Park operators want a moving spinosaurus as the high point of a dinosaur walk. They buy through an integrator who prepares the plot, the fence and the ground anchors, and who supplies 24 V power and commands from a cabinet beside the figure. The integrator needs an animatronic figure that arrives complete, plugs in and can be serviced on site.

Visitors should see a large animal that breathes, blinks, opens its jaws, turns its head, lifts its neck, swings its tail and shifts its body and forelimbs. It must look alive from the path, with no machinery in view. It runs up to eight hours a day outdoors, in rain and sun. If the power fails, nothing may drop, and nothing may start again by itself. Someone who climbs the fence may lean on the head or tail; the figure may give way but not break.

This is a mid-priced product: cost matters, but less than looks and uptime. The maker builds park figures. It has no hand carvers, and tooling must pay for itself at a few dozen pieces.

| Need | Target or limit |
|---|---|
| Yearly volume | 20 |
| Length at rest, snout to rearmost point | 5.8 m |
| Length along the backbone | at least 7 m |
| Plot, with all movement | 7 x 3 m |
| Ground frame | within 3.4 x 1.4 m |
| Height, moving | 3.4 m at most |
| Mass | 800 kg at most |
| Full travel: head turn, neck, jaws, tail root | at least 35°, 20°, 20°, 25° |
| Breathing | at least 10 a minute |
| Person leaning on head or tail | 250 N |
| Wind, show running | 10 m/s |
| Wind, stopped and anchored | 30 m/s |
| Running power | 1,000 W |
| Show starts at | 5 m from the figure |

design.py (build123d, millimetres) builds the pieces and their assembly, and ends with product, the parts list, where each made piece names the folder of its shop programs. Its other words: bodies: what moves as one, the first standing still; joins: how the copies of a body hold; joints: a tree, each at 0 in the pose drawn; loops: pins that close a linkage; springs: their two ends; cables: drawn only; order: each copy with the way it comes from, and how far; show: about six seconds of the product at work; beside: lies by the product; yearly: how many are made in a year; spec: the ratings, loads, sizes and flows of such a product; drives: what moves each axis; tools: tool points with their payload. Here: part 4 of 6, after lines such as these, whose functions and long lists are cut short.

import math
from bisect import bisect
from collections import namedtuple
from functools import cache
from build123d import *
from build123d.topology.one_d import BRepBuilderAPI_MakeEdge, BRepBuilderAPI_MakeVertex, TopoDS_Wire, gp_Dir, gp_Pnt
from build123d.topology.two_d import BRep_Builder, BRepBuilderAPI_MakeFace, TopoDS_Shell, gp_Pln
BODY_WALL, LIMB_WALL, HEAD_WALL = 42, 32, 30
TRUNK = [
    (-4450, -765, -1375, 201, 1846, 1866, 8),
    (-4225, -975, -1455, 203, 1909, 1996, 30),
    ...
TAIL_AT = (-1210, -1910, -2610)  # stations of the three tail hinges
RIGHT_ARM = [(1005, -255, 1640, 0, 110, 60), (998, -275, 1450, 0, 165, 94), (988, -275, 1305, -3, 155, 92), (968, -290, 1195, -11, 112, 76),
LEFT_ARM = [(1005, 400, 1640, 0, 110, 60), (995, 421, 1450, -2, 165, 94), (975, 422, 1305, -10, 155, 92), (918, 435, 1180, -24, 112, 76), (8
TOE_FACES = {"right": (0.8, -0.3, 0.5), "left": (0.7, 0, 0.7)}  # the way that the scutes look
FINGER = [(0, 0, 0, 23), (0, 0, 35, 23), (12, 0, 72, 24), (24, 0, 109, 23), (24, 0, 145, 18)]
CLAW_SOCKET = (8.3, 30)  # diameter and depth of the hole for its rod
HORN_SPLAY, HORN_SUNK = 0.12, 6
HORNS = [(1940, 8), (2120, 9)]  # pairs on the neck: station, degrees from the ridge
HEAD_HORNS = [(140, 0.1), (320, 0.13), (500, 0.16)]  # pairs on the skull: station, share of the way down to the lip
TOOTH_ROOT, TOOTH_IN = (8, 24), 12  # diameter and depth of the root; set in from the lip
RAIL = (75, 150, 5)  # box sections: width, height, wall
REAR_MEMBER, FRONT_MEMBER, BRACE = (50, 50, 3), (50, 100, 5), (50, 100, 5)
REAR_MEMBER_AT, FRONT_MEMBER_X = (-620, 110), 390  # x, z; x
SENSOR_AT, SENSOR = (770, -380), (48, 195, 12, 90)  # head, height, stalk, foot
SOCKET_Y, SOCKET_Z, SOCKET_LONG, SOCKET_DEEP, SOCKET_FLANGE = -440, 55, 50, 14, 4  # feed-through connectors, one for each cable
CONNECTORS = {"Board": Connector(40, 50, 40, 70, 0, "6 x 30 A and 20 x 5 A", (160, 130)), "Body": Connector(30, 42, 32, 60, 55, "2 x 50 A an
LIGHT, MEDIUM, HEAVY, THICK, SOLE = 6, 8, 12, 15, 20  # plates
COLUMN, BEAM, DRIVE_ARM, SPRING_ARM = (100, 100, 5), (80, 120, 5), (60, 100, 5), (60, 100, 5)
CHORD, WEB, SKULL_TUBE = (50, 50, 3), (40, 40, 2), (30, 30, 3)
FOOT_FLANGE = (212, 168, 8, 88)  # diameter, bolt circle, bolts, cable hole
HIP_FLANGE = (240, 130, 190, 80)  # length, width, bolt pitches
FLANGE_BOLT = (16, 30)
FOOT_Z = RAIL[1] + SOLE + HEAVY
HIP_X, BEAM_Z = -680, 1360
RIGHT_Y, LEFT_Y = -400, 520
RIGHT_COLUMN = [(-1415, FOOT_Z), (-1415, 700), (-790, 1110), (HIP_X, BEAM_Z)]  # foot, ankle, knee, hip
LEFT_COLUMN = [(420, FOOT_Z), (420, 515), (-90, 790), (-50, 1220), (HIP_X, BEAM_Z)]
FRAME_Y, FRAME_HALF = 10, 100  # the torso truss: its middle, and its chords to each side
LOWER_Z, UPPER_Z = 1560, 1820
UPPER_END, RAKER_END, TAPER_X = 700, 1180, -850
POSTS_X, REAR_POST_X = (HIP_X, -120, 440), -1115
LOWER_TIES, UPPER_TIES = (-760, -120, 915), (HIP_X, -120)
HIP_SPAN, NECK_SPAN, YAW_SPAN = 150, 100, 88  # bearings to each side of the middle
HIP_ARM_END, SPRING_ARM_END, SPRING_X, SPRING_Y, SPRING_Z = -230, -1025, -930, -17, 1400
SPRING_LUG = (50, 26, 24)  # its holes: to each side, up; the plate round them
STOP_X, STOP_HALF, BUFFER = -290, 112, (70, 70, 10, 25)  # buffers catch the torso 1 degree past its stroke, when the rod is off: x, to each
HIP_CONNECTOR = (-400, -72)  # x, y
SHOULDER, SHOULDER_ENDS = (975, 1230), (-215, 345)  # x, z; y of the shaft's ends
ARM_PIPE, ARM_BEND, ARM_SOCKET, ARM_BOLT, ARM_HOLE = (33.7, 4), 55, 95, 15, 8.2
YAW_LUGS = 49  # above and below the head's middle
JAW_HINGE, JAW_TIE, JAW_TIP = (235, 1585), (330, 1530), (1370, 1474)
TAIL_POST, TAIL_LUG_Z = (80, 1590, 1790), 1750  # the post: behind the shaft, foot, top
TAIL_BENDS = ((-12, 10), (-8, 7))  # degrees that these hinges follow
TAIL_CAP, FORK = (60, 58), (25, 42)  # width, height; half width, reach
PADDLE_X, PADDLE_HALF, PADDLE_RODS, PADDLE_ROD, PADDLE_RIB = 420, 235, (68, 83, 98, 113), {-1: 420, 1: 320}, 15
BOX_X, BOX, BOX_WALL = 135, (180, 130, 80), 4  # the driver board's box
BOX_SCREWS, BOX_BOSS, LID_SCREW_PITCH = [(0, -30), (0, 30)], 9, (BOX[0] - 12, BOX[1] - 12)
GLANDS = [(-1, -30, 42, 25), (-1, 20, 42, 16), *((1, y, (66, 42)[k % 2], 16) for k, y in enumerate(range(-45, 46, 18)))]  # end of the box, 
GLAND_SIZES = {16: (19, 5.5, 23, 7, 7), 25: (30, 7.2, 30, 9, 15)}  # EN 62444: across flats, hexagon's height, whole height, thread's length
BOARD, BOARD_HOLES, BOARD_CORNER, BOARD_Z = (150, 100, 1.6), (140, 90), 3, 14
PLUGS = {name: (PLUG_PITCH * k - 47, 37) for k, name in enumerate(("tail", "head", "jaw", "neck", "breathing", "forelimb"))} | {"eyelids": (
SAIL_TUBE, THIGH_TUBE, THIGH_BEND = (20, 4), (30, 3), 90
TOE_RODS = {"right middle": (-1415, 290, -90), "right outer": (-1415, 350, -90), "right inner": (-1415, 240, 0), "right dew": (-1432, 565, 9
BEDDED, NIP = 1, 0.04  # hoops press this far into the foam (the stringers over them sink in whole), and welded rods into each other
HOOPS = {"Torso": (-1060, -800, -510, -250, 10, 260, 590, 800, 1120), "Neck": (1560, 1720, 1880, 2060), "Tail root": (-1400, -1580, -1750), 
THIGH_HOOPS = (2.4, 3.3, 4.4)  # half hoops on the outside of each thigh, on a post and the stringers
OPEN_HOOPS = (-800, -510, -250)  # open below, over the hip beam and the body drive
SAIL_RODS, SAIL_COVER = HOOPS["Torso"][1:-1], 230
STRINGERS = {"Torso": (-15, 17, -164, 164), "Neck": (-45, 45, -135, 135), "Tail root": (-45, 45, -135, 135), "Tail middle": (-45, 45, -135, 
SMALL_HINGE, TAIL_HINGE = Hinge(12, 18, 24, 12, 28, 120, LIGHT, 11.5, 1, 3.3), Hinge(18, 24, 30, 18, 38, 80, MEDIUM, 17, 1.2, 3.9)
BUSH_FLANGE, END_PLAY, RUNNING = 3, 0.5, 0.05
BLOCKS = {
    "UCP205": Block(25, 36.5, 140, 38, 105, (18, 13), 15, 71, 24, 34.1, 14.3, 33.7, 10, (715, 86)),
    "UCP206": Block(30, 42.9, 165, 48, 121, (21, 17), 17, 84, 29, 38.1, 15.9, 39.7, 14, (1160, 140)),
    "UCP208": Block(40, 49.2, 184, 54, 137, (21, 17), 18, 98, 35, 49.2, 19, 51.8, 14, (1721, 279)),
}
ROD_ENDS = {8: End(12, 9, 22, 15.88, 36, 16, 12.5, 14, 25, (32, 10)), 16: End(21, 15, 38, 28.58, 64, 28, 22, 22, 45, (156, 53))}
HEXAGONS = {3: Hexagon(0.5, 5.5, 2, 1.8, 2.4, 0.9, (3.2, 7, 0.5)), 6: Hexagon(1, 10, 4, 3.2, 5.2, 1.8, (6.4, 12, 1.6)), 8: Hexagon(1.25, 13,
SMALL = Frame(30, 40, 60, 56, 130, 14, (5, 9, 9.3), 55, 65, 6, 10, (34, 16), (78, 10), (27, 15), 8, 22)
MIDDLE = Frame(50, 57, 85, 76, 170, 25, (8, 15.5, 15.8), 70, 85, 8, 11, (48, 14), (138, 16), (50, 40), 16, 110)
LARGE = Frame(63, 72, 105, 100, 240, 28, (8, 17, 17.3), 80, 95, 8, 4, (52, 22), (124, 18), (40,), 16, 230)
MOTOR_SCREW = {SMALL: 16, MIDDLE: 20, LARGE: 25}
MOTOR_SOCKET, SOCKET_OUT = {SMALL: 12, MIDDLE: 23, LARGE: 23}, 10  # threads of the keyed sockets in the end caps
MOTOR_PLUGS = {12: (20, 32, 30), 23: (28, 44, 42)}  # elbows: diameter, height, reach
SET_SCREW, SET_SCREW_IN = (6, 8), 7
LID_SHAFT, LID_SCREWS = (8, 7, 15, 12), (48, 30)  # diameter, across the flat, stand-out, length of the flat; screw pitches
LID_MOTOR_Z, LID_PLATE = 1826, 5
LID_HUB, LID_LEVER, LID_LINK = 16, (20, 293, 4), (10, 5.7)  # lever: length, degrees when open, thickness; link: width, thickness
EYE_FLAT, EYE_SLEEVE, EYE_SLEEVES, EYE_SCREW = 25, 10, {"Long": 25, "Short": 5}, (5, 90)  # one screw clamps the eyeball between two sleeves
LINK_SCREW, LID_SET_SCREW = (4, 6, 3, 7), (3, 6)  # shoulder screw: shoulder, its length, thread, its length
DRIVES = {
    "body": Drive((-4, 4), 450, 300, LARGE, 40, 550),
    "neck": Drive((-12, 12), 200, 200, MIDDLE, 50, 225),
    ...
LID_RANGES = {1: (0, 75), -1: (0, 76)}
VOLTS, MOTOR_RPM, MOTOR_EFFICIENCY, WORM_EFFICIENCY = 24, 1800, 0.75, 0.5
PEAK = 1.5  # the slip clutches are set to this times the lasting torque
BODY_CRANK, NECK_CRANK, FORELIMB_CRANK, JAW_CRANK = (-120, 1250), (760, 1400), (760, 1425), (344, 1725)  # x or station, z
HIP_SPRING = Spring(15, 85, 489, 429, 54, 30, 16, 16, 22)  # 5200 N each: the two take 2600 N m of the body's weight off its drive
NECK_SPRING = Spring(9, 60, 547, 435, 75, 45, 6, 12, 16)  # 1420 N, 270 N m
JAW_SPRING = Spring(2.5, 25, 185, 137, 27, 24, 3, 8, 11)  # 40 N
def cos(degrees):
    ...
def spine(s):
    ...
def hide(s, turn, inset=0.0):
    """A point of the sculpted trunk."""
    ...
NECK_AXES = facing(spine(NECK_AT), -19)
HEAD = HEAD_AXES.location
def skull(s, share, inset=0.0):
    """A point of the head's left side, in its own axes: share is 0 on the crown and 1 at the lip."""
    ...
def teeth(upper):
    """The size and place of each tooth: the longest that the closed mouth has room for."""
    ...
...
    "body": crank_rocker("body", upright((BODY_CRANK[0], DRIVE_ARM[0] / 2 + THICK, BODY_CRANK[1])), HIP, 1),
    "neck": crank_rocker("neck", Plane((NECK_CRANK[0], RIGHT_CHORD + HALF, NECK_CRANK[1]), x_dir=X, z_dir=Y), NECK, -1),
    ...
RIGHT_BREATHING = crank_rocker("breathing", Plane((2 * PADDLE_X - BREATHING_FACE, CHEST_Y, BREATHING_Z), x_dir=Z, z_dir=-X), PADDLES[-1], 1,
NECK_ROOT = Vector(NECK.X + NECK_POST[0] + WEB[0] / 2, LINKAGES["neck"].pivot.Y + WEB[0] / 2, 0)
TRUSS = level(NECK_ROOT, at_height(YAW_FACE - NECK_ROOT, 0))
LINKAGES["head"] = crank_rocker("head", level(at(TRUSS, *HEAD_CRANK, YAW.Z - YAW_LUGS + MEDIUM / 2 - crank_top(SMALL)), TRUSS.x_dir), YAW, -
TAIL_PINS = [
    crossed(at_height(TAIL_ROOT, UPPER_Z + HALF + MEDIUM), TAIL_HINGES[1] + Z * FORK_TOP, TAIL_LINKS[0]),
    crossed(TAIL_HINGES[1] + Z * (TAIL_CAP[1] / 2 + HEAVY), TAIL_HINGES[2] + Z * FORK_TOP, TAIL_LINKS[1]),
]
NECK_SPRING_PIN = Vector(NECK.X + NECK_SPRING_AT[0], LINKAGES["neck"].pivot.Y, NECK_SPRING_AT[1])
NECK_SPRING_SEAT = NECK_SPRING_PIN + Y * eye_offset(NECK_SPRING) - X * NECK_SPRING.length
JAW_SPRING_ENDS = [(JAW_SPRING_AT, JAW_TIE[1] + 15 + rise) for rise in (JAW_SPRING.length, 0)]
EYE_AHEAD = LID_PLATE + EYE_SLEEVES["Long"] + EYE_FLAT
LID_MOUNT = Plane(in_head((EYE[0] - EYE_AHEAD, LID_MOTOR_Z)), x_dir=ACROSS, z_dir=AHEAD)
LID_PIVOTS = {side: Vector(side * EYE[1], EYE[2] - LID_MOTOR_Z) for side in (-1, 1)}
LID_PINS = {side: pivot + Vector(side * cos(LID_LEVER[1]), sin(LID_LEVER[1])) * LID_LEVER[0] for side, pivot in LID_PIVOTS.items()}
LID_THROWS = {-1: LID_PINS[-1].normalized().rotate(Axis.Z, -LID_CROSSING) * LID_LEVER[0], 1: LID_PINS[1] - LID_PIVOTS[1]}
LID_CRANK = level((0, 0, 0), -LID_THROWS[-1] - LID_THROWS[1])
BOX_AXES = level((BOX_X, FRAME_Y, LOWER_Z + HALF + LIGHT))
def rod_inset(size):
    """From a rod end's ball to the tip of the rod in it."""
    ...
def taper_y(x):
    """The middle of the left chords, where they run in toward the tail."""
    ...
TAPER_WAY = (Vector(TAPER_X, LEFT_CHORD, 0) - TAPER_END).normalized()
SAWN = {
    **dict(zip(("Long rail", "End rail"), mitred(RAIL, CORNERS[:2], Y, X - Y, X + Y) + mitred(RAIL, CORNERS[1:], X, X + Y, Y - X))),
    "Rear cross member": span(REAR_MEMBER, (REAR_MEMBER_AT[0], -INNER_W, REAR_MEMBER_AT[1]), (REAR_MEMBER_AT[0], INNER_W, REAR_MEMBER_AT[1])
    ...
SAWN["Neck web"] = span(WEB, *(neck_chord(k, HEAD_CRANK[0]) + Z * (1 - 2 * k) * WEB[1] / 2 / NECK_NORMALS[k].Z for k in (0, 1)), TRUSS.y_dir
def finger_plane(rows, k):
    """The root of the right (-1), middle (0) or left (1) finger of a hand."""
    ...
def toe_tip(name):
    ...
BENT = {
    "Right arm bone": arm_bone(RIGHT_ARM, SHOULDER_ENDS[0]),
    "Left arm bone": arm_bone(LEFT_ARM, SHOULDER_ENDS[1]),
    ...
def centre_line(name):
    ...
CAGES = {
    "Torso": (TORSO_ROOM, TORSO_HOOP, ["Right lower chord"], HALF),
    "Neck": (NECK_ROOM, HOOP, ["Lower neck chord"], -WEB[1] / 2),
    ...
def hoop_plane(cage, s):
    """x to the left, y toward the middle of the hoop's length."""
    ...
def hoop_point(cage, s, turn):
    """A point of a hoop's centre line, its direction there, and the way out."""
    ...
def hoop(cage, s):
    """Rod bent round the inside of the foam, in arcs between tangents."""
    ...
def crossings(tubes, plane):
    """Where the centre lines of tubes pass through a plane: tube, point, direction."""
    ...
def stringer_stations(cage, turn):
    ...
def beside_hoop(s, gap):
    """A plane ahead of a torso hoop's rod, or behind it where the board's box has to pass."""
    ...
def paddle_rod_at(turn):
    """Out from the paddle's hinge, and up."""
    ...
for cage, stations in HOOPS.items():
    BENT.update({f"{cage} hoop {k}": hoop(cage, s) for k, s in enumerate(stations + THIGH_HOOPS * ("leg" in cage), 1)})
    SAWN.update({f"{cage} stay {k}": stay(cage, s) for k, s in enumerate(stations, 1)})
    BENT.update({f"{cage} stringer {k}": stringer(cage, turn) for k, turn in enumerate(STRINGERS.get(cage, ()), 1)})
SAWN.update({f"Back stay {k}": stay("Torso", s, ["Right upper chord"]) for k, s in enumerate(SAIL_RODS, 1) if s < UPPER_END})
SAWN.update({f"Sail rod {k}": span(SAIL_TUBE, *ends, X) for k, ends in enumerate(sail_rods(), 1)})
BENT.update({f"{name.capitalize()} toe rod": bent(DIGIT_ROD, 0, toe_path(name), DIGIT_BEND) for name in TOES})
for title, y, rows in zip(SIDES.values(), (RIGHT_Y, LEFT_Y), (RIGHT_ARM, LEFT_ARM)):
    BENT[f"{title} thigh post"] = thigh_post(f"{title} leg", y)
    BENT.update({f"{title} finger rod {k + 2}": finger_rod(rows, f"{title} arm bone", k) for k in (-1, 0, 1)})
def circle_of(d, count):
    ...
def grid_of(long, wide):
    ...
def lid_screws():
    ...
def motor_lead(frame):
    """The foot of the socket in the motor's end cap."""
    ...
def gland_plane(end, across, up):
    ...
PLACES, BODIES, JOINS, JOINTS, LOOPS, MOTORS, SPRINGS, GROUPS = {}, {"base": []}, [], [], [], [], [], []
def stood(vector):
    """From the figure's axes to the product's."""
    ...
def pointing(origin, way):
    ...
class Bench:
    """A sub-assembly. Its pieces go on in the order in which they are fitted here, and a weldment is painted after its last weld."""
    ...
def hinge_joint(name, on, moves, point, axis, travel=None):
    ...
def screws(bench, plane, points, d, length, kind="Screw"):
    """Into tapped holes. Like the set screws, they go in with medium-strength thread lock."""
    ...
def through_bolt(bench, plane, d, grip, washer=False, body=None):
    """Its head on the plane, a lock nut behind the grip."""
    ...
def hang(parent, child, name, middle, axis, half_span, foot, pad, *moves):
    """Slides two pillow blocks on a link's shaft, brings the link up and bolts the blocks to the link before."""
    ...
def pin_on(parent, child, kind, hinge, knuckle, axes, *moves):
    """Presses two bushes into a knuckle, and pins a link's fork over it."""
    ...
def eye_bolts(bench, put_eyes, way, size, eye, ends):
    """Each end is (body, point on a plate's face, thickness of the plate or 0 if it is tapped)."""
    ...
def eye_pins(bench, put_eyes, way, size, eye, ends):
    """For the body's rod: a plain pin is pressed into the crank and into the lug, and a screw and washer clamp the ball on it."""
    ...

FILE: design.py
def link_rod(bench, name, piece, size, way, start, finish, pinned=False):
    """A threaded rod with a locked rod end on each tip. start and finish are (body, pin, thickness of the plate)."""
    end, rod = ROD_ENDS[size], Bench(name, name)
    balls = [pin + way * (HEXAGONS[size].thin + end.wide / 2) for _, pin, _ in (start, finish)]
    run = balls[1] - balls[0]
    run -= way * run.dot(way)
    planes = [Plane(ball, x_dir=run * side, z_dir=way) for ball, side in zip(balls, (1, -1))]
    rod.fit(piece, BENT[piece].place if piece in BENT else planes[0] * Pos(rod_inset(size), 0, 0))
    for plane, (body, *_) in zip(planes, (start, finish)):
        rod.fit(f"Thin nut M{size}", plane * Location((end.reach, 0, 0), (0, 90, 0)), plane.x_dir * -FAR)
        rod.step([rod.place(f"Rod end M{size}", plane), rod.place(f"Rod end ball M{size}", plane, body)], plane.x_dir * -FAR)
    (eye_pins if pinned else eye_bolts)(bench, lambda: bench.take(rod, way * (NEAR + pinned * end.wide)), way, size, end.wide, (start, finish))
    hinge_joint(name, start[0], name, balls[0], way)
    LOOPS.append({"between": [name, finish[0]], "at": stood(balls[1]), "axis": stood(way)})


def fit_crank(bench, name, linkage):
    frame, plane = DRIVES[name].frame, crank_plane(name, linkage)
    bench.fit(CRANKS[frame], plane, plane.z_dir * crank_top(frame), body=f"{name} crank")
    bench.fit("Set screw", plane * Location((0, frame.key[1] + SET_SCREW[1], frame.hub[1] - SET_SCREW_IN), (-90, 0, 0)), plane.y_dir * NEAR, body=f"{name} crank")


def crank_torque(drive):
    return min(drive.watts / (MOTOR_RPM * math.pi / 30) * drive.ratio * WORM_EFFICIENCY, drive.frame.torque)


def peak_amps(drive):
    """What a motor draws when its clutch slips."""
    return PEAK * crank_torque(drive) / (drive.ratio * WORM_EFFICIENCY) * MOTOR_RPM * math.pi / 30 / MOTOR_EFFICIENCY / VOLTS


def plug_plane(name):
    """On a motor's end cap, with x the way that its cable leaves."""
    mount = LINKAGES[name].mount
    return Plane(at(mount, *motor_lead(DRIVES[name].frame)), x_dir={"breathing": -X, "body": Z - Y / 3}.get(name, Z), z_dir=-mount.x_dir)


def connect(bench, name, plane):
    """A feed-through on a plate's face; gives its rear and its front mouth."""
    size = CONNECTORS[name]
    face = Plane(plane * Pos(size.across, 0, LIGHT))
    bench.fit(f"{name} connector", face, face.z_dir * SOCKET_LONG)
    screws(bench, face.offset(SOCKET_FLANGE), grid_of(size.pitch, size.pitch), 4, 12)
    return [Plane(face * Rot(0, turn, 0)).offset(SOCKET_LONG / 2) for turn in (180, 0)]


def plug_in(bench, name, mouth):
    """Gives the place where the cable leaves the plug."""
    bench.fit(f"{name} cable plug", mouth, mouth.z_dir * (SOCKET_DEEP + NEAR))
    return bench.body, at(mouth, 0, 0, CONNECTORS[name].plug - SOCKET_DEEP), mouth.z_dir


def crank_drive(bench, name, joint, link, plate_thickness, lever_thickness):
    """Gear motor, crank and rod of one axis. Torque and speed at the joint hold for the middle of the stroke."""
    drive, linkage = DRIVES[name], LINKAGES[name]
    frame, mount, title = drive.frame, linkage.mount, name.capitalize()
    unit = bench.step([bench.place(f"{title} gear motor", mount), bench.place(f"{title} gear motor shaft", crank_plane(name, linkage).offset(-frame.gap), f"{name} crank")], mount.z_dir * -(crank_top(frame) + NEAR))
    screws(bench, mount.offset(plate_thickness), circle_of(frame.circle, 4), frame.screw, MOTOR_SCREW[frame])
    fit_crank(bench, name, linkage)
    hinge_joint(f"{name} crank", bench.body, f"{name} crank", mount.origin, mount.z_dir)
    link_rod(bench, f"{name} rod", f"{title} rod", frame.pin, mount.z_dir, (f"{name} crank", linkage.crank_pin, 0), (link, linkage.lever_pin, lever_thickness), pinned=frame is LARGE)
    bench.fit(f"Motor plug M{MOTOR_SOCKET[frame]}", plug_plane(name), mount.x_dir * -(SOCKET_OUT + 1))
    leverage = drive.lever / drive.throw
    torque = crank_torque(drive) * leverage
    MOTORS.append({"joint": joint, "by": unit, "rated": round(torque), "peak": round(PEAK * torque), "speed": round(6 * MOTOR_RPM / drive.ratio / leverage, 1)})


def place_spring(bench, name, way, start, end, body=None):
    """start and end are (body, point), and way runs through its eye."""
    copy = bench.place(name, Plane(start[1], x_dir=way.cross(end[1] - start[1]), z_dir=end[1] - start[1]), body)
    SPRINGS.append({"copy": copy, "from": [start[0], stood(start[1])], "to": [end[0], stood(end[1])]})
    return copy


def hook(bench, name, spring, way, ends, *seat):
    """A spring's eyes go on sleeves and bolts; each end is (body, point on a plate's face, thickness of the plate). The jaw's spring is stretched by hand, the others have a draw bolt in a seat."""
    copy = place_spring(bench, name, way, *((body, point + way * eye_offset(spring)) for body, point, _ in ends), *seat)

    def put_eyes():
        if seat:  # a nut ahead of the open slot clamps the draw bolt in it
            ready = Bench(name.lower(), bench.body)
            ready.step([copy])
            ready.fit(f"Thin nut M{spring.bolt}", pointing(seat[0][1] + X * HEAVY, X), -X * FAR)
            bench.take(ready, Z * NEAR)
        else:
            bench.step([copy], way * NEAR)
        for body, point, _ in ends:
            bench.fit(f"{name} sleeve", pointing(point + way * HEXAGONS[spring.bolt].thin, way), way * NEAR, body=body)

    eye_bolts(bench, put_eyes, way, spring.bolt, spring.thick + 2 * END_PLAY, ends)


def draw_up(bench, spring, seat, way):
    """The spring goes in slack. A nut on its draw bolt stretches it, trims the balance and lets it off again."""
    size = HEXAGONS[spring.bolt]
    for kind, height in (("Washer", 0), ("Nut", size.washer[2]), ("Thin nut", size.washer[2] + size.nut)):
        bench.fit(f"{kind} M{spring.bolt}", pointing(seat + way * height, way), way * (bolt_end(spring) + 1 - height), body="torso")


def thread_hoops(bench, cage, stations, *moves):
    """Hoops go over a link while its end is still free, and wait in the jig for their stays."""
    for s in stations:
        bench.fit(f"{cage} hoop {HOOPS[cage].index(s) + 1}", hoop(cage, s).place, *moves)


def thread_tube(bench, cage, tube):
    """Hoops go over a straight tube from its far end."""
    start, end = centre_line(tube)
    met = sorted(((point - start).length, s) for s in HOOPS[cage] for _, point, _ in crossings([tube], hoop_plane(cage, s)))
    thread_hoops(bench, cage, [s for _, s in met], (end - start).normalized() * FAR)


def weld_cage(bench, cage, *more_tubes, post=None):
    """A stay across each hoop, a thigh's half hoops on its post, and stringers over them all."""
    hoops = {s: f"{cage} hoop {k}-1" for k, s in enumerate(HOOPS[cage], 1)}
    for k, s in enumerate(HOOPS[cage], 1):
        plane = hoop_plane(cage, s)
        bench.stock(f"{cage} stay {k}", plane.x_dir, hoops[s], *sorted({f"{tube}-1" for tube, *_ in crossings([*CAGES[cage][2], *more_tubes], plane)}))
    for k, s in enumerate(THIGH_HOOPS if post else (), len(hoops) + 1):
        hoops[s] = bench.stock(f"{cage} hoop {k}", Y * math.copysign(1, STRINGERS[cage][0]), *[post] * (s in THIGH_HOOPS[:2]))
    for k, turn in enumerate(STRINGERS.get(cage, ()), 1):
        stations = stringer_stations(cage, turn)
        bench.stock(f"{cage} stringer {k}", hoop_point(cage, stations[1], turn)[2], *(hoops[s] for s in stations))
    return hoops


def weld_fork(bench, link, lever, *tube):
    hinge, way = TAIL_HINGES[link], TAIL_WAYS[link]
    back = bench.weld("Fork back", Plane(hinge + way * (FORK[1] - HEAVY), x_dir=Z.cross(way), z_dir=way), -way, *tube)
    bench.weld("Fork cheek", level(hinge - Z * FORK_TOP, way), -Z, back)
    bench.weld(lever, level(hinge + Z * (FORK_TOP - MEDIUM), way), Z, back)
    return back


def weld_knuckle(bench, link, tube):
    hinge, way = TAIL_HINGES[link], TAIL_WAYS[link - 1]
    cap = bench.weld("Tail cap", Plane(hinge - way * (TAIL_HINGE.knuckle / 2 + HEAVY), x_dir=Z.cross(way), z_dir=way), way, tube)
    return cap, bench.weld("Tail knuckle", Pos(hinge), way, cap)


def on_side(point, y):
    return upright((point.X, y, point.Z))


FAR, NEAR, HOOP_ASIDE = 3500, 8, 45  # moves that take a piece clear of everything, just off its seat, and past the tail pads
DETOURS = {  # the rest of the way out, for what has to be steered in between hoops and tubes
    "Set screw-1": (Z * 30,),
    "Head gear motor-1": (TRUSS.x_dir * -100, Z * 50, TRUSS.x_dir * -700),
    "@head rod": (Y * -30,),
    "Small hinge pin-2": (X * -100,),
    "Neck gear motor-1": (Z * -72, X * -250),
    "Middle crank-1": (X * 120,),
    "@neck rod": (Z * 30, X * -1400),
    "@neck spring": (Z * 110,),
    "Forelimb gear motor-1": (Y * 80,),
    "Small crank-3": (X * -10,),
    "Set screw-15": (X * 20,),
    "@forelimb rod": (X * 400,),
    "Bolt M8x35-3": (X * 20,),
    "Middle crank-2": (X * -160,),
    "@board box": (X * 13, Z * (UPPER_Z - LOWER_Z), X * -13),
    "Screw M4x12-22": (Y * -20,),
    "Bolt M8x45-1": (X * 20,),
    "Bolt M8x45-2": (Y * -30,),
    "Lock nut M8-9": (Y * -20,),
    "Bolt M16x30-2": (X * 10,),
    "@tail tip rod": (Z * 35, TAIL_PINS[1][1] - TAIL_PINS[1][0],),
    "@tail middle rod": (TAIL_PINS[0][1] - TAIL_PINS[0][0],),
}
CRANKS = {SMALL: "Small crank", MIDDLE: "Middle crank", LARGE: "Large crank"}
CHORDS_Y = {-1: RIGHT_CHORD, 1: LEFT_CHORD}

# The base
base = Bench("base frame", "base")
long_rails = [base.stock("Long rail", Z)]
front_member, rear_member = (base.stock(name, Z, long_rails[0]) for name in ("Front cross member", "Rear cross member"))
long_rails.append(base.stock("Long rail", Y, front_member, rear_member, shift=Rot(0, 0, 180)))
end_rails = [base.stock("End rail", X * cos(turn), *long_rails, shift=Rot(0, 0, turn)) for turn in (0, 180)]
brace = base.stock("Corner brace", Z, long_rails[0], end_rails[1])
# The sole plates are bolted under the feet for tacking, with the legs on the hip beam, so that their holes match
right_sole = base.weld("Sole plate", Pos(RIGHT_COLUMN[0][0], RIGHT_Y, RAIL[1]), Z, brace, end_rails[1])
base.weld("Sole plate", Pos(LEFT_COLUMN[0][0], LEFT_Y, RAIL[1]), Z, front_member, long_rails[1])
for name, member in (("Left castor socket", base.stock("Castor sleeve", Z, long_rails[1])), ("Right castor socket", front_member)):
    base.weld("Castor disc", Pos(centre_line(name)[1]), Z, base.stock(name, Z, member))
SOCKET_PLANE = Plane((REAR_MEMBER_AT[0] + REAR_MEMBER[0] / 2, SOCKET_Y, SOCKET_Z), x_dir=Y, z_dir=X)
base.weld("Connector plate", SOCKET_PLANE, Z, rear_member)
base_mouths = {name: connect(base, name, SOCKET_PLANE)[0] for name in CONNECTORS}
base.fit("Foot grommet", Pos(RIGHT_COLUMN[0][0], RIGHT_Y, RAIL[1]), Z * FAR, glue=[right_sole])

# The legs and the hip beam
legs, leg_hoops = {}, {}
for (side, title), points, y, flange in zip(SIDES.items(), (RIGHT_COLUMN, LEFT_COLUMN), (RIGHT_Y, LEFT_Y), HIP_FLANGES):
    leg = legs[side] = Bench(f"{title.lower()} leg", "base")
    tubes = [leg.fit("Foot flange", Pos(points[0][0], y, FOOT_Z - HEAVY))]
    for part in ("post", "foot", "shin", "thigh")[5 - len(points) :]:
        tubes.append(leg.stock(f"{title} {part} tube", Y, tubes[-1]))
        thread_tube(leg, f"{title} leg", f"{title} {part} tube")
    leg.weld("Hip flange", flange, flange.z_dir, tubes[-1])
    leg_hoops[side] = list(weld_cage(leg, f"{title} leg", post=leg.stock(f"{title} thigh post", Y * side, tubes[-1])).values())
    for name, (*_, heading) in TOE_RODS.items():
        if title.lower() in name:
            leg.stock(f"{name.capitalize()} toe rod", X.rotate(Axis.Z, heading), tubes[2 if name == "left dew" else 1])
thigh = SAWN["Right thigh tube"]
legs[-1].fit("Edge trim", thigh.place * Pos(thigh.length, 0, 0), Plane(thigh.place).x_dir * 2 * NEAR, glue=["Right thigh tube-1"])

hips = Bench("body", "base")
beam = hips.stock("Hip beam", Z)
for side, flange in zip(SIDES, HIP_FLANGES):
    hips.weld("Beam end plate", flange.offset(HEAVY), Y * side, beam)
    hips.weld("Hip pad", Pos(HIP_X, FRAME_Y + side * HIP_SPAN, BEAM_Z + BEAM[1] / 2), Z, beam)
drive_arm = hips.stock("Body drive arm", X, beam)
hips.weld("Body motor plate", LINKAGES["body"].mount, Y, drive_arm)
STOP_BAR = level((STOP_X, FRAME_Y, BEAM_Z + DRIVE_ARM[1] / 2))
hips.weld("Stop bar", STOP_BAR, Z, drive_arm)
HIP_SOCKET_PLANE = Plane((*HIP_CONNECTOR, BEAM_Z), x_dir=Y, z_dir=X)
hips.weld("Hip connector plate", HIP_SOCKET_PLANE, -Y, drive_arm)
spring_arm, SPRING_FORK = hips.stock("Spring arm", -X, beam), HIP_SPRING.thick / 2 + END_PLAY
for y in (-SPRING_FORK, SPRING_FORK + MEDIUM):
    hips.weld("Spring lug", upright((SPRING_X, SPRING_Y + y, SPRING_Z)), Z, spring_arm)
for side in SIDES:
    hips.fit("Buffer", STOP_BAR * Pos(0, side * STOP_HALF, THICK), Z * FAR)
hip_mouths = connect(hips, "Board", HIP_SOCKET_PLANE)

# The torso
torso = Bench("torso", "torso")
lower = {-1: torso.stock("Right lower chord", Z)}
ties = [torso.stock("Truss tie", Z, lower[-1], shift=Pos(x, 0, LOWER_Z)) for x in LOWER_TIES]
lower[1] = torso.stock("Left lower chord", Y, *ties)
upper = {}
for side, y in CHORDS_Y.items():
    out = Y * side
    posts = [torso.stock("Truss post", Z, lower[side], shift=Pos(x, y, 0)) for x in POSTS_X + (REAR_POST_X,) * (side < 0)]
    for k in (0, 1):
        torso.stock("Truss diagonal", out, *posts[k : k + 2], shift=Pos(POSTS_X[k], y, 0))
    upper[side] = torso.stock(f"{SIDES[side]} upper chord", Z, *posts)
    torso.stock("Truss strut", out, posts[0], upper[side], shift=Pos(0, y, 0))
    torso.stock("Raker", out, upper[side], torso.stock("Raker post", Z, lower[side], shift=Pos(0, y, 0)), shift=Pos(0, y, 0))
    torso.weld("Shoulder pad", Pos(ARMS.X, y, ARMS.Z + BLOCKS["UCP205"].high), -Z, torso.stock("Shoulder dropper", -Z, lower[side], shift=Pos(0, y, 0)))
tapers = []
for chords, z in ((lower, LOWER_Z), (upper, UPPER_Z)):
    tapers.append(torso.stock("Taper chord", -X, chords[1], shift=Pos(0, 0, z)))
    torso.weld("Tail pad", Plane((TAIL_FACE - MEDIUM, TAIL_ROOT.Y, z), x_dir=Y, z_dir=X), -X, chords[-1], tapers[-1])
for x in UPPER_TIES:
    torso.stock("Truss tie", Z, *upper.values(), shift=Pos(x, 0, UPPER_Z))
spring_ties = [torso.stock("Spring tie", Z, chord, shift=level((SPRING_X, y, 0), way).location) for chord, y, way in ((upper[-1], RIGHT_CHORD, X), (tapers[1], taper_y(SPRING_X), TAPER_WAY))]
torso.weld("Spring bridge", Pos(SPRING_X, SPRING_Y, UPPER_Z + HALF + CHORD[1]), Z, *spring_ties)
torso.weld("Neck spring anchor", Plane(NECK_SPRING_SEAT, x_dir=Y, z_dir=X), Z, ties[2])
torso.weld("Tail anchor", level((TAIL_FACE, RIGHT_CHORD, UPPER_Z + HALF)), Z, upper[-1])
torso.weld("Neck bulkhead", Plane((NECK_FACE, FRAME_Y, NECK.Z), x_dir=Y, z_dir=X), X, *lower.values())
lugs = [torso.weld("Hip lug", on_side(HIP, y), -Z, lower[side]) for side, y in ((-1, RIGHT_CHORD + HALF + MEDIUM), (1, LEFT_CHORD - HALF))]
torso.weld("Hip shaft", upright(HIP), Y, *lugs)
torso.weld("Body rod lug", upright((LOWER_TIES[1], LINKAGES["body"].pivot.Y + THICK, LOWER_Z - HALF)), -Z, ties[1])
torso.weld("Neck motor plate", upright(at(LINKAGES["neck"].mount, 0, 0, MEDIUM)), -Z, lower[-1])
torso.weld("Forelimb motor plate", LINKAGES["forelimb"].mount, -Z, lower[1])
torso.weld("Breathing motor plate", Plane(LINKAGES["breathing"].mount.origin, x_dir=Y, z_dir=X), -Z, *lower.values())
torso.weld("Tail motor plate", Pos(LINKAGES["tail"].mount.origin), Y, *lower.values())
torso.weld("Box plate", BOX_AXES.offset(-LIGHT), Y, *lower.values())
gantry = torso.stock("Paddle gantry", Z, *upper.values())
PADDLE_AXES = {side: Plane(point, x_dir=Y * side, z_dir=X * side) for side, point in PADDLES.items()}
paddle_knuckles = {side: torso.weld("Small knuckle", axes, Z, gantry) for side, axes in PADDLE_AXES.items()}
thread_hoops(torso, "Torso", [s for s in HOOPS["Torso"][::-1] if s < PADDLE_X], Y * -HOOP_ASIDE, -X * FAR)
thread_hoops(torso, "Torso", [s for s in HOOPS["Torso"] if s > PADDLE_X], X * FAR)
torso_hoops = weld_cage(torso, "Torso", "Left lower chord")
sail_stock = []
for k, s in enumerate(SAIL_RODS, 1):
    foot = f"Torso stay {k + 1}-1"
    if s < UPPER_END:
        torso.stock(f"Back stay {k}", hoop_plane("Torso", s).x_dir, *upper.values(), torso_hoops[s])
        plane = beside_hoop(s, SAIL_TUBE[0] + HALF - 2 * NIP)
        foot = torso.stock("Sail tie", plane.x_dir, *upper.values(), shift=level(at_height(at(plane, FRAME_Y - plane.origin.Y, 0), 0), plane.z_dir).location)
    sail_stock.append(torso.stock(f"Sail rod {k}", Plane(SAWN[f"Sail rod {k}"].place).x_dir, foot, torso_hoops[s]))

paddles, paddle_rods = {}, {}

for side, axes in PADDLE_AXES.items():
    paddle = paddles[side] = Bench(f"{SIDES[side].lower()} paddle", f"{SIDES[side].lower()} flank")
    rib = paddle.fit("Paddle rib", axes.offset(-PADDLE_OUT))
    paddle_rods[side] = [paddle.stock(f"{SIDES[side]} paddle rod", X, rib, shift=Pos(at(axes, *paddle_rod_at(turn)))) for turn in PADDLE_RODS]
    paddle.weld("Paddle rib", axes.offset(PADDLE_OUT - LIGHT), axes.z_dir, *paddle_rods[side])

shoulders = Bench("shoulders", "forelimbs")
reach = LINKAGES["forelimb"]
shoulders.weld("Shoulder lever", Plane(reach.pivot, x_dir=reach.lever_pin - reach.pivot, z_dir=Y), Y, shoulders.stock("Shoulder shaft", Z))

# Neck, head and jaw
neck = Bench("neck", "neck")
post = neck.stock("Neck post", Z)
lugs = [neck.weld("Neck lever", on_side(NECK, NECK_ROOT.Y - WEB[0] / 2), -Y, post), neck.weld("Neck lug", on_side(NECK, NECK_ROOT.Y + WEB[0] / 2 + LIGHT), Y, post)]
neck.weld("Neck shaft", upright(NECK), Y, *lugs)
neck_chords = [neck.stock(f"{name} neck chord", Y, post) for name in ("Lower", "Upper")]
thread_tube(neck, "Neck", "Lower neck chord")
neck.weld("Head motor plate", LINKAGES["head"].mount, Z, neck.stock("Neck web", TRUSS.y_dir, *neck_chords))
neck.weld("Yaw plate", Plane(YAW_FACE, x_dir=ACROSS, z_dir=AHEAD), AHEAD, *neck_chords)
neck_hoops = weld_cage(neck, "Neck")

head = Bench("head", "head")
post = head.stock("Skull post", Z)
lugs = [head.weld(name, level(YAW + Z * (side * YAW_LUGS - MEDIUM / 2), AHEAD), -AHEAD, post) for side, name in ((-1, "Head lever"), (1, "Head lug"))]
head.weld("Head shaft", Pos(YAW), Z, *lugs)
ridge = head.stock("Skull spine", Z, post)
cheeks = [head.weld("Jaw motor plate", upright(in_head(JAW_CRANK, -SKULL_TUBE[0] / 2), AHEAD), -ACROSS, ridge), head.weld("Skull cheek", upright(in_head(JAW_HINGE, SKULL_TUBE[0] / 2 + LIGHT), AHEAD), ACROSS, ridge)]
JAW_AXES = upright(in_head(JAW_HINGE), AHEAD)
jaw_knuckle = head.weld("Small knuckle", JAW_AXES, ACROSS, *cheeks)
head.weld("Eyelid motor plate", LID_MOUNT, Z, ridge)
JAW_SPRING_PINS = [in_head(end, SKULL_TUBE[0] / 2) for end in JAW_SPRING_ENDS]
head.weld("Jaw spring lug", upright(JAW_SPRING_PINS[0], AHEAD), -Z, ridge)
thread_hoops(head, "Skull", HOOPS["Skull"], Z * FAR)
skull_hoops = weld_cage(head, "Skull")

mandible = Bench("jaw", "jaw")
tie = mandible.stock("Jaw tie", Z)
for side in SIDES:
    mandible.weld("Jaw ear", JAW_AXES.offset(side * (fork_gap(SMALL_HINGE) + LIGHT) / 2 - LIGHT / 2), JAW_AXES.z_dir * side, tie)
mandible.weld("Jaw lever", upright(in_head(JAW_TIE, SKULL_TUBE[0] / 2) + Z * SKULL_TUBE[1] / 2, AHEAD), Z, tie)
mandible.stock("Jaw bow", AHEAD, tie)
thread_hoops(mandible, "Jaw", HOOPS["Jaw"], -Z * FAR)
jaw_hoops = weld_cage(mandible, "Jaw")

# The tail
tails = [Bench(name, name) for name in ("tail root", "tail middle", "tail tip")]
post = tails[0].stock("Tail post", Z)
lugs = [tails[0].weld(name, level(at_height(TAIL_ROOT, z), TAIL_WAYS[0]), -TAIL_WAYS[0], post) for name, z in (("Tail lever", LINKAGES["tail"].pivot.Z - HEAVY), ("Tail lug", TAIL_LUG_Z))]
tails[0].weld("Tail shaft", Pos(TAIL_ROOT), Z, *lugs)
tail_spines = []
for tail, way, root in zip(tails, TAIL_WAYS, (post, weld_fork(tails[1], 1, "Tail middle lever"))):
    tail_spines.append(tail.stock(f"{tail.name.capitalize()} spine", way, root))
    thread_tube(tail, tail.name.capitalize(), f"{tail.name.capitalize()} spine")
tail_spines.append(tails[2].stock("Tail tip spine", Z))
tip_line = [TAIL_HINGES[2], *centre_line("Tail tip spine"), spine(TRUNK[1][0])]
for s, corners in zip(HOOPS["Tail tip"][::-1], (tip_line[5:], tip_line[3::-1], tip_line[2::-1])):
    stops = [spine(s), *corners]
    thread_hoops(tails[2], "Tail tip", [s], *(b - a for a, b in zip(stops, stops[1:])))
weld_fork(tails[2], 2, "Tail tip lever", tail_spines[2])
tail_caps, tail_knuckles = zip(*(weld_knuckle(tails[k], k + 1, tail_spines[k]) for k in (0, 1)))
tails[0].weld("Tail tip anchor", level(TAIL_HINGES[1] + Z * TAIL_CAP[1] / 2, TAIL_WAYS[0]), Z, tail_caps[0])
tail_hoops = [weld_cage(tail, tail.name.capitalize()) for tail in tails]

# The axes
# But for the blink, a range is the stroke of a crank that runs one way round, and it ends up to 1.2 degrees past these round figures
hinge_joint("body pitch", "base", "torso", HIP, -Y, DRIVES["body"].range)
hinge_joint("neck pitch", "torso", "neck", NECK, -Y, DRIVES["neck"].range)
hinge_joint("head yaw", "neck", "head", YAW, Z, DRIVES["head"].range)
hinge_joint("jaw", "head", "jaw", JAW_AXES.origin, ACROSS, DRIVES["jaw"].range)
for name, side in (("blink", 1), ("right eyelid", -1)):
    hinge_joint(name, "head", f"{SIDES[side].lower()} eyelid", at(LID_MOUNT, *LID_PIVOTS[side] + Z * EYE_AHEAD), AHEAD * -side, LID_RANGES[side])
hinge_joint("forelimbs", "torso", "forelimbs", ARMS, -Y, DRIVES["forelimb"].range)
hinge_joint("breathing", "torso", "left flank", PADDLES[1], X, DRIVES["breathing"].range)
hinge_joint("right flank", "torso", "right flank", PADDLES[-1], -X, DRIVES["breathing"].range)
hinge_joint("tail yaw", "torso", "tail root", TAIL_ROOT, Z, DRIVES["tail"].range)
for k, bend in zip((1, 2), TAIL_BENDS):
    hinge_joint(tails[k].name, tails[k - 1].body, tails[k].body, TAIL_HINGES[k], Z, bend)

# Links and drives, from the ends toward the hips
pin_on(head, mandible, "Small", SMALL_HINGE, jaw_knuckle, JAW_AXES, -Z * FAR)
crank_drive(head, "jaw", "jaw", "jaw", LIGHT, LIGHT)
hook(head, "Jaw spring", JAW_SPRING, ACROSS, [("head", JAW_SPRING_PINS[0], LIGHT), ("jaw", JAW_SPRING_PINS[1], LIGHT)])
lid_shaft, lid_links = Plane(LID_MOUNT * LID_CRANK.location), LID_MOUNT.offset(LID_SHAFT[2])
lid_motor = head.step([head.place("Eyelid gear motor", LID_MOUNT), head.place("Eyelid gear motor shaft", lid_shaft, "eyelid crank")], AHEAD * -(LID_SHAFT[2] + NEAR), Z * FAR)
screws(head, LID_MOUNT.offset(LID_PLATE), lid_screws(), 4, 10, "Button screw")
head.fit("Eyelid crank", lid_shaft.offset(LID_SHAFT[2] - LIGHT), AHEAD * NEAR, Z * FAR, body="eyelid crank")
head.fit("Small set screw", lid_shaft * Location((LID_SHAFT[1] - LID_SHAFT[0] / 2 + LID_SET_SCREW[1], 0, LID_SHAFT[2] - LIGHT / 2), (0, 90, 0)), lid_shaft.x_dir * FAR, body="eyelid crank")
hinge_joint("eyelid crank", "head", "eyelid crank", LID_MOUNT.origin, AHEAD)
for side, title in SIDES.items():
    lid, link, eye = f"{title.lower()} eyelid", f"{title.lower()} eyelid link", Bench(f"{title.lower()} eye", "head")
    centre, crank_pin, lid_pin = Plane(LID_MOUNT * Pos(LID_PIVOTS[side] + Z * EYE_AHEAD)), at(lid_links, *LID_THROWS[side]), at(lid_links, *LID_PINS[side])
    eye.fit(f"{title} eyelid", centre, body=lid)
    eye.fit("Eyelid link", Plane(crank_pin, x_dir=lid_pin - crank_pin, z_dir=AHEAD).offset((LINK_SCREW[1] - LID_LINK[1]) / 2), -AHEAD * FAR, body=link)
    eye.fit("Shoulder screw", pointing(lid_pin + AHEAD * LINK_SCREW[1], -AHEAD), -AHEAD * FAR, body=lid)
    eye.fit("Nut M3", pointing(lid_pin + AHEAD * (LINK_SCREW[1] + LID_LEVER[2]), AHEAD), AHEAD * NEAR, -Z * FAR, body=lid)
    eye.fit("Eye", centre, (ACROSS * side / 2 - Z) * FAR)
    for kind, way in zip(EYE_SLEEVES, (-AHEAD, AHEAD)):
        eye.fit(f"{kind} eye sleeve", pointing(centre.origin + way * EYE_FLAT, way), way * FAR)
    head.take(eye, AHEAD * NEAR, ACROSS * side * FAR)
    screws(head, centre.offset(EYE_FLAT + EYE_SLEEVES["Short"]), [(0, 0)], *EYE_SCREW)
    head.fit("Shoulder screw", pointing(crank_pin, AHEAD), AHEAD * 2 * NEAR, Z * FAR, body="eyelid crank")
    hinge_joint(link, "eyelid crank", link, crank_pin + AHEAD * LINK_SCREW[1] / 2, AHEAD)
    LOOPS.append({"between": [link, lid], "at": stood(lid_pin + AHEAD * LINK_SCREW[1] / 2), "axis": stood(AHEAD)})
MOTORS.append({"joint": "blink", "by": lid_motor, "rated": 1.8, "peak": 2.7, "speed": 180})
hang(neck, head, "UCP205", YAW, Z, YAW_SPAN, -AHEAD, LIGHT, AHEAD * FAR)
crank_drive(neck, "head", "head yaw", "head", MEDIUM, MEDIUM)

pin_on(tails[1], tails[2], "Tail", TAIL_HINGE, tail_knuckles[1], level(TAIL_HINGES[2], Z.cross(TAIL_WAYS[2])), TAIL_WAYS[2] * FAR)
pin_on(tails[0], tails[1], "Tail", TAIL_HINGE, tail_knuckles[0], level(TAIL_HINGES[1], Z.cross(TAIL_WAYS[1])), TAIL_WAYS[1] * FAR)
link_rod(tails[0], "tail tip rod", "Tail tip rod", MIDDLE.pin, Z, ("tail root", TAIL_PINS[1][0], HEAVY), ("tail tip", TAIL_PINS[1][1], MEDIUM))

hang(torso, shoulders, "UCP205", ARMS, Y, FRAME_HALF, Z, MEDIUM, -Z * NEAR)
hang(torso, neck, "UCP206", NECK, Y, NECK_SPAN, -X, THICK, X * FAR)
hang(torso, tails[0], "UCP206", TAIL_ROOT, Z, TAIL_SPAN, X, MEDIUM, -X * FAR)
for side, paddle in paddles.items():
    pin_on(torso, paddle, "Small", SMALL_HINGE, paddle_knuckles[side], PADDLE_AXES[side], Y * side * FAR)
crank_drive(torso, "neck", "neck pitch", "neck", MEDIUM, MEDIUM)
hook(torso, "Neck spring", NECK_SPRING, Y, [("neck", NECK_SPRING_PIN, MEDIUM)], ("torso", NECK_SPRING_SEAT))
draw_up(torso, NECK_SPRING, NECK_SPRING_SEAT, -X)
crank_drive(torso, "forelimb", "forelimbs", "forelimbs", MEDIUM, LIGHT)
crank_drive(torso, "breathing", "breathing", "left flank", MEDIUM, LIGHT)
fit_crank(torso, "breathing", RIGHT_BREATHING)
link_rod(torso, "right flank rod", "Breathing rod", SMALL.pin, -X, ("breathing crank", RIGHT_BREATHING.crank_pin, 0), ("right flank", RIGHT_BREATHING.lever_pin, LIGHT))
crank_drive(torso, "tail", "tail yaw", "tail root", MEDIUM, HEAVY)
link_rod(torso, "tail middle rod", "Tail middle rod", MIDDLE.pin, Z, ("torso", TAIL_PINS[0][0], MEDIUM), ("tail middle", TAIL_PINS[0][1], MEDIUM))

box = Bench("board box", "torso")  # the order has no cables: the body's are run before the foam goes on, with the lid off again
box.fit("Board box", BOX_AXES)
for end, across, up, thread in GLANDS:
    box.fit(f"Cable gland M{thread}", BOX_AXES * gland_plane(end, across, up).location, X * end * FAR)
box.fit("Driver board", BOX_AXES.offset(BOARD_Z), Z * FAR)
screws(box, BOX_AXES.offset(BOARD_Z + BOARD[2]), grid_of(*BOARD_HOLES), 3, 8)
box.fit("Board box lid", BOX_AXES.offset(BOX[2]), Z * FAR)
screws(box, BOX_AXES.offset(BOX[2] + BOX_WALL), grid_of(*LID_SCREW_PITCH), 4, 12)
torso.take(box, Z * NEAR)
screws(torso, Plane(at(BOX_AXES, 0, 0, -LIGHT), x_dir=X, z_dir=-Z), BOX_SCREWS, 4, 12)

spring_eyes = [Vector(SPRING_X + side * SPRING_LUG[0], SPRING_Y, SPRING_Z + SPRING_LUG[1]) for side in SIDES]
for name, eye in zip(("rear", "front"), spring_eyes):
    spring = Bench(f"{name} hip spring", "base")
    spring.step([place_spring(spring, "Hip spring", Y, ("base", eye), ("torso", eye + Z * HIP_SPRING.length), "torso")])
    spring.fit("Hip spring sleeve", pointing(eye - Y * SPRING_FORK, Y), Y * FAR)
    hips.take(spring, Z * FAR)
    through_bolt(hips, pointing(eye + Y * (SPRING_FORK + MEDIUM), Y), HIP_SPRING.bolt, 2 * (SPRING_FORK + MEDIUM))
hang(hips, torso, "UCP208", HIP, Y, HIP_SPAN, -Z, HEAVY, Z * FAR)
for eye in spring_eyes:
    draw_up(hips, HIP_SPRING, eye + Z * HIP_SPRING.length, Z)
crank_drive(hips, "body", "body pitch", "torso", THICK, THICK)
torso_lead = plug_in(hips, "Board", hip_mouths[1])

# The skin. Each piece has the ground colour of its place
OLIVE, OCHRE, CREAM, AMBER, PEACH, CORAL, FLESH, UMBER, IVORY = "#9c9a45", "#b8963c", "#ddd3b8", "#d98a34", "#dba673", "#cc4f45", "#a8433c", "#9a6238", "#e8e0cc"
LOOKS = {"Driver board": ("FR4", "purple plastic"), "Eye": ("resin", "#c8281c plastic")} | {f"{kind} hinge pin": ("stainless steel 304", "stainless steel") for kind in ("Small", "Tail")} | {f"{title} eyelid": ("PA12", f"{OLIVE} plastic") for title in SIDES.values()} | {"Eyelid link": ("PA12", "white plastic")}
SKINS = {}


def dress(bench, name, colour, where, way, *others, body=None, material="foam", travel=FAR):  # contact glue
    LOOKS[name] = material, f"{colour} plastic"
    return bench.fit(name, where, way * travel, body=body, glue=others)


def stretch(name, colour, body, *foam):
    """Skin is wrapped over a gap and glued to the foam on both sides."""
    SKINS[name] = colour
    base.steps.append({"put": [base.place(name, HEAD if name == "Jaw skin" else Location(), body, glue=[f"{piece} foam-1" for piece in foam])], "in_place": "wound"})


def horn_plane(point, out, ahead):
    way = (Z + out * HORN_SPLAY).normalized()
    return Plane(point - way * HORN_SUNK, x_dir=ahead, z_dir=way)


# For service, the belly hatch, the throat and the palate come off, and one edge of each ring of skin and the rim of each flank's skin peel back,
# so that the flanks swing up on their paddles. These hold by glued-on hook-and-loop tape, listed as glue
chin = dress(hips, "Jaw foam", PEACH, HEAD, -Z, *jaw_hoops.values(), body="jaw")
dress(hips, "Tongue", FLESH, HEAD, AHEAD + Z * 0.1, chin, body="jaw")
for name, place in teeth(False):
    dress(hips, name, IVORY, HEAD * place, Z, chin, body="jaw", material="resin", travel=TOOTH_ROOT[1] + 1)
skulls = []
for side, title in SIDES.items():
    half = Bench(f"{title.lower()} half of the skull", "head")
    skulls.append(dress(half, f"{title} skull foam", OCHRE, HEAD, Z, *skull_hoops.values(), *skulls))
    for name, place in teeth(True):
        if place.position.Y * side > 0:
            dress(half, name, IVORY, HEAD * place, -Z, skulls[-1], material="resin")
    hips.take(half, ACROSS * side * FAR)
    for s, share in HEAD_HORNS:
        root = skull(s, share)
        dress(hips, "Horn", OLIVE, horn_plane(in_head((s, root.Z), side * root.Y), ACROSS * side, AHEAD), Z, skulls[-1], body="head")
dress(hips, "Palate", FLESH, HEAD, AHEAD, *skulls, body="head")
dress(hips, "Gullet foam", AMBER, HEAD, -Z, *skulls, body="head")

staves = []
for side, title in SIDES.items():
    staves.append(dress(hips, f"{title} neck foam", OLIVE, NECK_AXES, NECK_AXES.y_dir * side, *neck_hoops.values(), *staves, body="neck"))
    for s, turn in HORNS:
        dress(hips, "Horn", OLIVE, horn_plane(hide(s, side * turn), NECK_AXES.y_dir * side, NECK_AXES.x_dir), Z, staves[-1], body="neck")
dress(hips, "Throat foam", AMBER, NECK_AXES, -Z, *neck_hoops.values(), *staves, body="neck")
for k in (2, 1, 0):
    staves = []
    for half, title in ((1, "Upper"), (-1, "Lower")):
        staves.append(dress(hips, f"{title} {tails[k].name} foam", OLIVE if half > 0 else OCHRE, Pos(spine(TAIL_AT[k])), Z * half, *tail_hoops[k].values(), *staves, body=tails[k].body))

staves, sails = [], []
for (side, title), end, rows in zip(SIDES.items(), SHOULDER_ENDS, (RIGHT_ARM, LEFT_ARM)):
    out = Y * side
    staves.append(dress(hips, f"{title} torso foam", OLIVE, Location(), out, *torso_hoops.values(), *staves, body="torso"))
    dress(hips, f"{title} flank foam", OLIVE, Location(), out, *paddle_rods[side], body=paddles[side].body)
    sails.append(dress(hips, f"{title} sail foam", CORAL, Location(), out, staves[-1], *sail_stock, *sails, body="torso"))
    arm, halves = Bench(f"{title.lower()} forelimb", "forelimbs"), []
    bone = arm.stock(f"{title} arm bone", Z)
    rods = {k: arm.stock(f"{title} finger rod {k + 2}", Y * k if k else -Z, bone) for k in (-1, 0, 1)}  # the foam is slit where the rod of a finger or toe passes, and glued shut on it
    for way, name in ((-side, "inner"), (side, "outer")):
        halves.append(dress(arm, f"{title} arm {name} foam", OCHRE, Location(), Y * way, bone, *halves))
    for k, rod in rods.items():
        root = finger_plane(rows, k)
        finger = dress(arm, "Finger", OCHRE, root, root.z_dir, rod, *(half for half, way in zip(halves, (-side, side)) if way != -k))
        dress(arm, "Small claw", IVORY, Plane(at(root, *FINGER[-1][:3]), x_dir=finger_plane(rows, 0).x_dir, z_dir=root.z_dir), root.z_dir, finger, rod, material="resin")
    hips.take(arm, out * FAR)
    through_bolt(hips, pointing((ARMS.X + ARM_PIPE[0] / 2, end - side * (ARM_SOCKET - ARM_BOLT), ARMS.Z), X), 8, ARM_PIPE[0], body="forelimbs")
underside = dress(hips, "Belly foam", CREAM, Location(), -Z, *(hoop for s, hoop in torso_hoops.items() if s not in OPEN_HOOPS), *staves, body="torso")

# The body on its legs, and the legs on the base. The right leg comes with its two cables in it, and these are plugged in at both ends
inner_foam = {}
for (side, title), flange in zip(SIDES.items(), HIP_FLANGES):
    inner_foam[side] = dress(legs[side], f"{title} leg inner foam", OCHRE, Location(), Y * -side, *leg_hoops[side][: 2 if side < 0 else 3])
    hips.take(legs[side], Y * side * FAR)
    screws(hips, Plane(flange.origin, x_dir=flange.x_dir, z_dir=-flange.z_dir), grid_of(*HIP_FLANGE[2:]), *FLANGE_BOLT, "Bolt")
base.take(hips, Z * FAR)
for points, y in ((RIGHT_COLUMN, RIGHT_Y), (LEFT_COLUMN, LEFT_Y)):
    screws(base, level((points[0][0], y, FOOT_Z)), circle_of(*FOOT_FLANGE[1:3]), *FLANGE_BOLT, "Bolt")
base_leads = {name: plug_in(base, name, mouth) for name, mouth in base_mouths.items()}
hip_lead = plug_in(base, "Board", hip_mouths[0])
dress(base, "Belly hatch", CREAM, Location(), -Z, underside, body="torso", travel=4 * BODY_WALL)
ankle = dress(base, "Right ankle foam", OCHRE, Location(), Y, inner_foam[-1], leg_hoops[-1][2])
rocks = []
for side, title in SIDES.items():
    rocks.append(dress(base, f"{title} half of rock", UMBER, Location(), Y * side, long_rails[1] if side > 0 else front_member, *rocks))
for side, title in SIDES.items():
    halves = {-side: ankle if side < 0 else inner_foam[side], side: dress(base, f"{title} leg outer foam", OCHRE, Location(), Y * side, inner_foam[side], *[ankle] * (side < 0), *leg_hoops[side])}
    faces = TOE_FACES[title.lower()]
    for toe, way in (("inner", -side), ("middle", side), ("outer", side), ("dew", -side)):
        tip, rod = toe_tip(f"{title.lower()} {toe}"), f"{title} {toe} toe rod-1"
        JOINS.append([halves[way], rod, "glue"])
        root = dress(base, f"{title} {toe} toe", OCHRE, Location(), Y * way if toe == "dew" else Vector(faces), halves[way], rod)
        dress(base, "Small claw" if toe == "dew" else "Large claw", IVORY, tip, tip.z_dir, root, rod, material="resin", travel=CLAW_SOCKET[1] + NEAR)
    stretch(f"{title} hip skin", OCHRE, "base", f"{title} leg inner", f"{title} leg outer")
    stretch(f"{title} shoulder skin", OCHRE, "forelimbs", f"{title} arm inner", f"{title} arm outer")
    stretch(f"{title} flank skin", OLIVE, paddles[side].body, f"{title} flank")
for name in ("Tail root skin", "Neck skin"):
    stretch(name, OLIVE, "torso", "Right torso", "Left torso", "Belly")
for before, after in zip(tails, tails[1:]):
    stretch(f"{after.name.capitalize()} skin", OLIVE, before.body, f"Upper {before.name}", f"Lower {before.name}")
stretch("Head skin", OCHRE, "neck", "Right neck", "Left neck", "Throat")
stretch("Jaw skin", AMBER, "head", "Gullet")
base.fit("Infrared sensor", Pos(*SENSOR_AT), Z * 2 * RAIL[1], -Y * FAR)


# ---------------------------------------------------------------- cables
def cable(d, *stops):
    """Each stop is (body, point, direction)."""
    return {"d": d, "finish": "black rubber", "through": [[body, stood(point), stood(way.normalized())] for body, point, way in stops]}


def back(*stops):
    return [(body, point, -way) for body, point, way in stops[::-1]]


def up_the_leg(name, across):
    """From its plug on the base over the floor, up inside the right column and in through the hip window."""
    corners = [Vector(x, RIGHT_Y + across, z) for x, z in RIGHT_COLUMN]
    ways = [(b - a).normalized() for a, b in zip(corners, corners[1:])]
    stops = [((-880, SOCKET_Y + CONNECTORS[name].across, 10), -X), ((-1310, RIGHT_Y + across, 10), -X), ((-1398, RIGHT_Y + across, 95), Z), ((-1398, RIGHT_Y + across, FOOT_Z), Z)]
    stops += [(corners[k] + way * reach, way) for k in (1, 2) for way, reach in ((ways[k - 1], -60), (ways[k], 60))]
    stops += [(corners[3] + ways[2] * 60, ways[2]), (Vector(HIP_X, RIGHT_Y + 60, BEAM_Z) + ways[2] * (115 - across), Y), (Vector(HIP_X, -250, BEAM_Z) + ways[2] * (115 - across), Y)]
    return [base_leads[name], *(("base", *stop) for stop in stops)]


def in_box(x, y, z, way):
    return "torso", at(BOX_AXES, x, y, z), way


def from_plug(name):
    return in_box(*PLUGS[name], BOARD_Z + BOARD[2], Z)  # the cable ends at the board's keyed header, with its own plug left undrawn


def from_board(name, gland):
    """Up from its plug, over the board and out."""
    (x, y), (end, across, up, _) = PLUGS[name], GLANDS[gland]
    way = Vector(end * (BOX[0] / 2 - 25) - x, across - y).normalized()
    return [from_plug(name), in_box(x + 28 * way.X, y + 28 * way.Y, up, way), *from_box(gland)]

def from_box(gland):
    """Out through a gland."""
    end, across, up, thread = GLANDS[gland]
    return [in_box(end * (BOX[0] / 2 + reach), across, up, X * end) for reach in (-12, GLAND_SIZES[thread][2] + 2)]


def into_motor(name, body):
    plane, (d, high, reach) = plug_plane(name), MOTOR_PLUGS[MOTOR_SOCKET[DRIVES[name].frame]]
    return body, at(plane, reach, 0, high - d / 2), -plane.x_dir


def through_neck(y):
    """Along the truss, and through the bulkhead close over the neck's shaft."""
    return [("torso", (600, y - 30, 1684 - y), X), ("torso", (1130, y, 1605), X), ("torso", (NECK_FACE - 10, y, NECK.Z + 38), X), ("neck", (NECK_ROOT.X + 10, y, NECK.Z + 38), TRUSS.x_dir)]
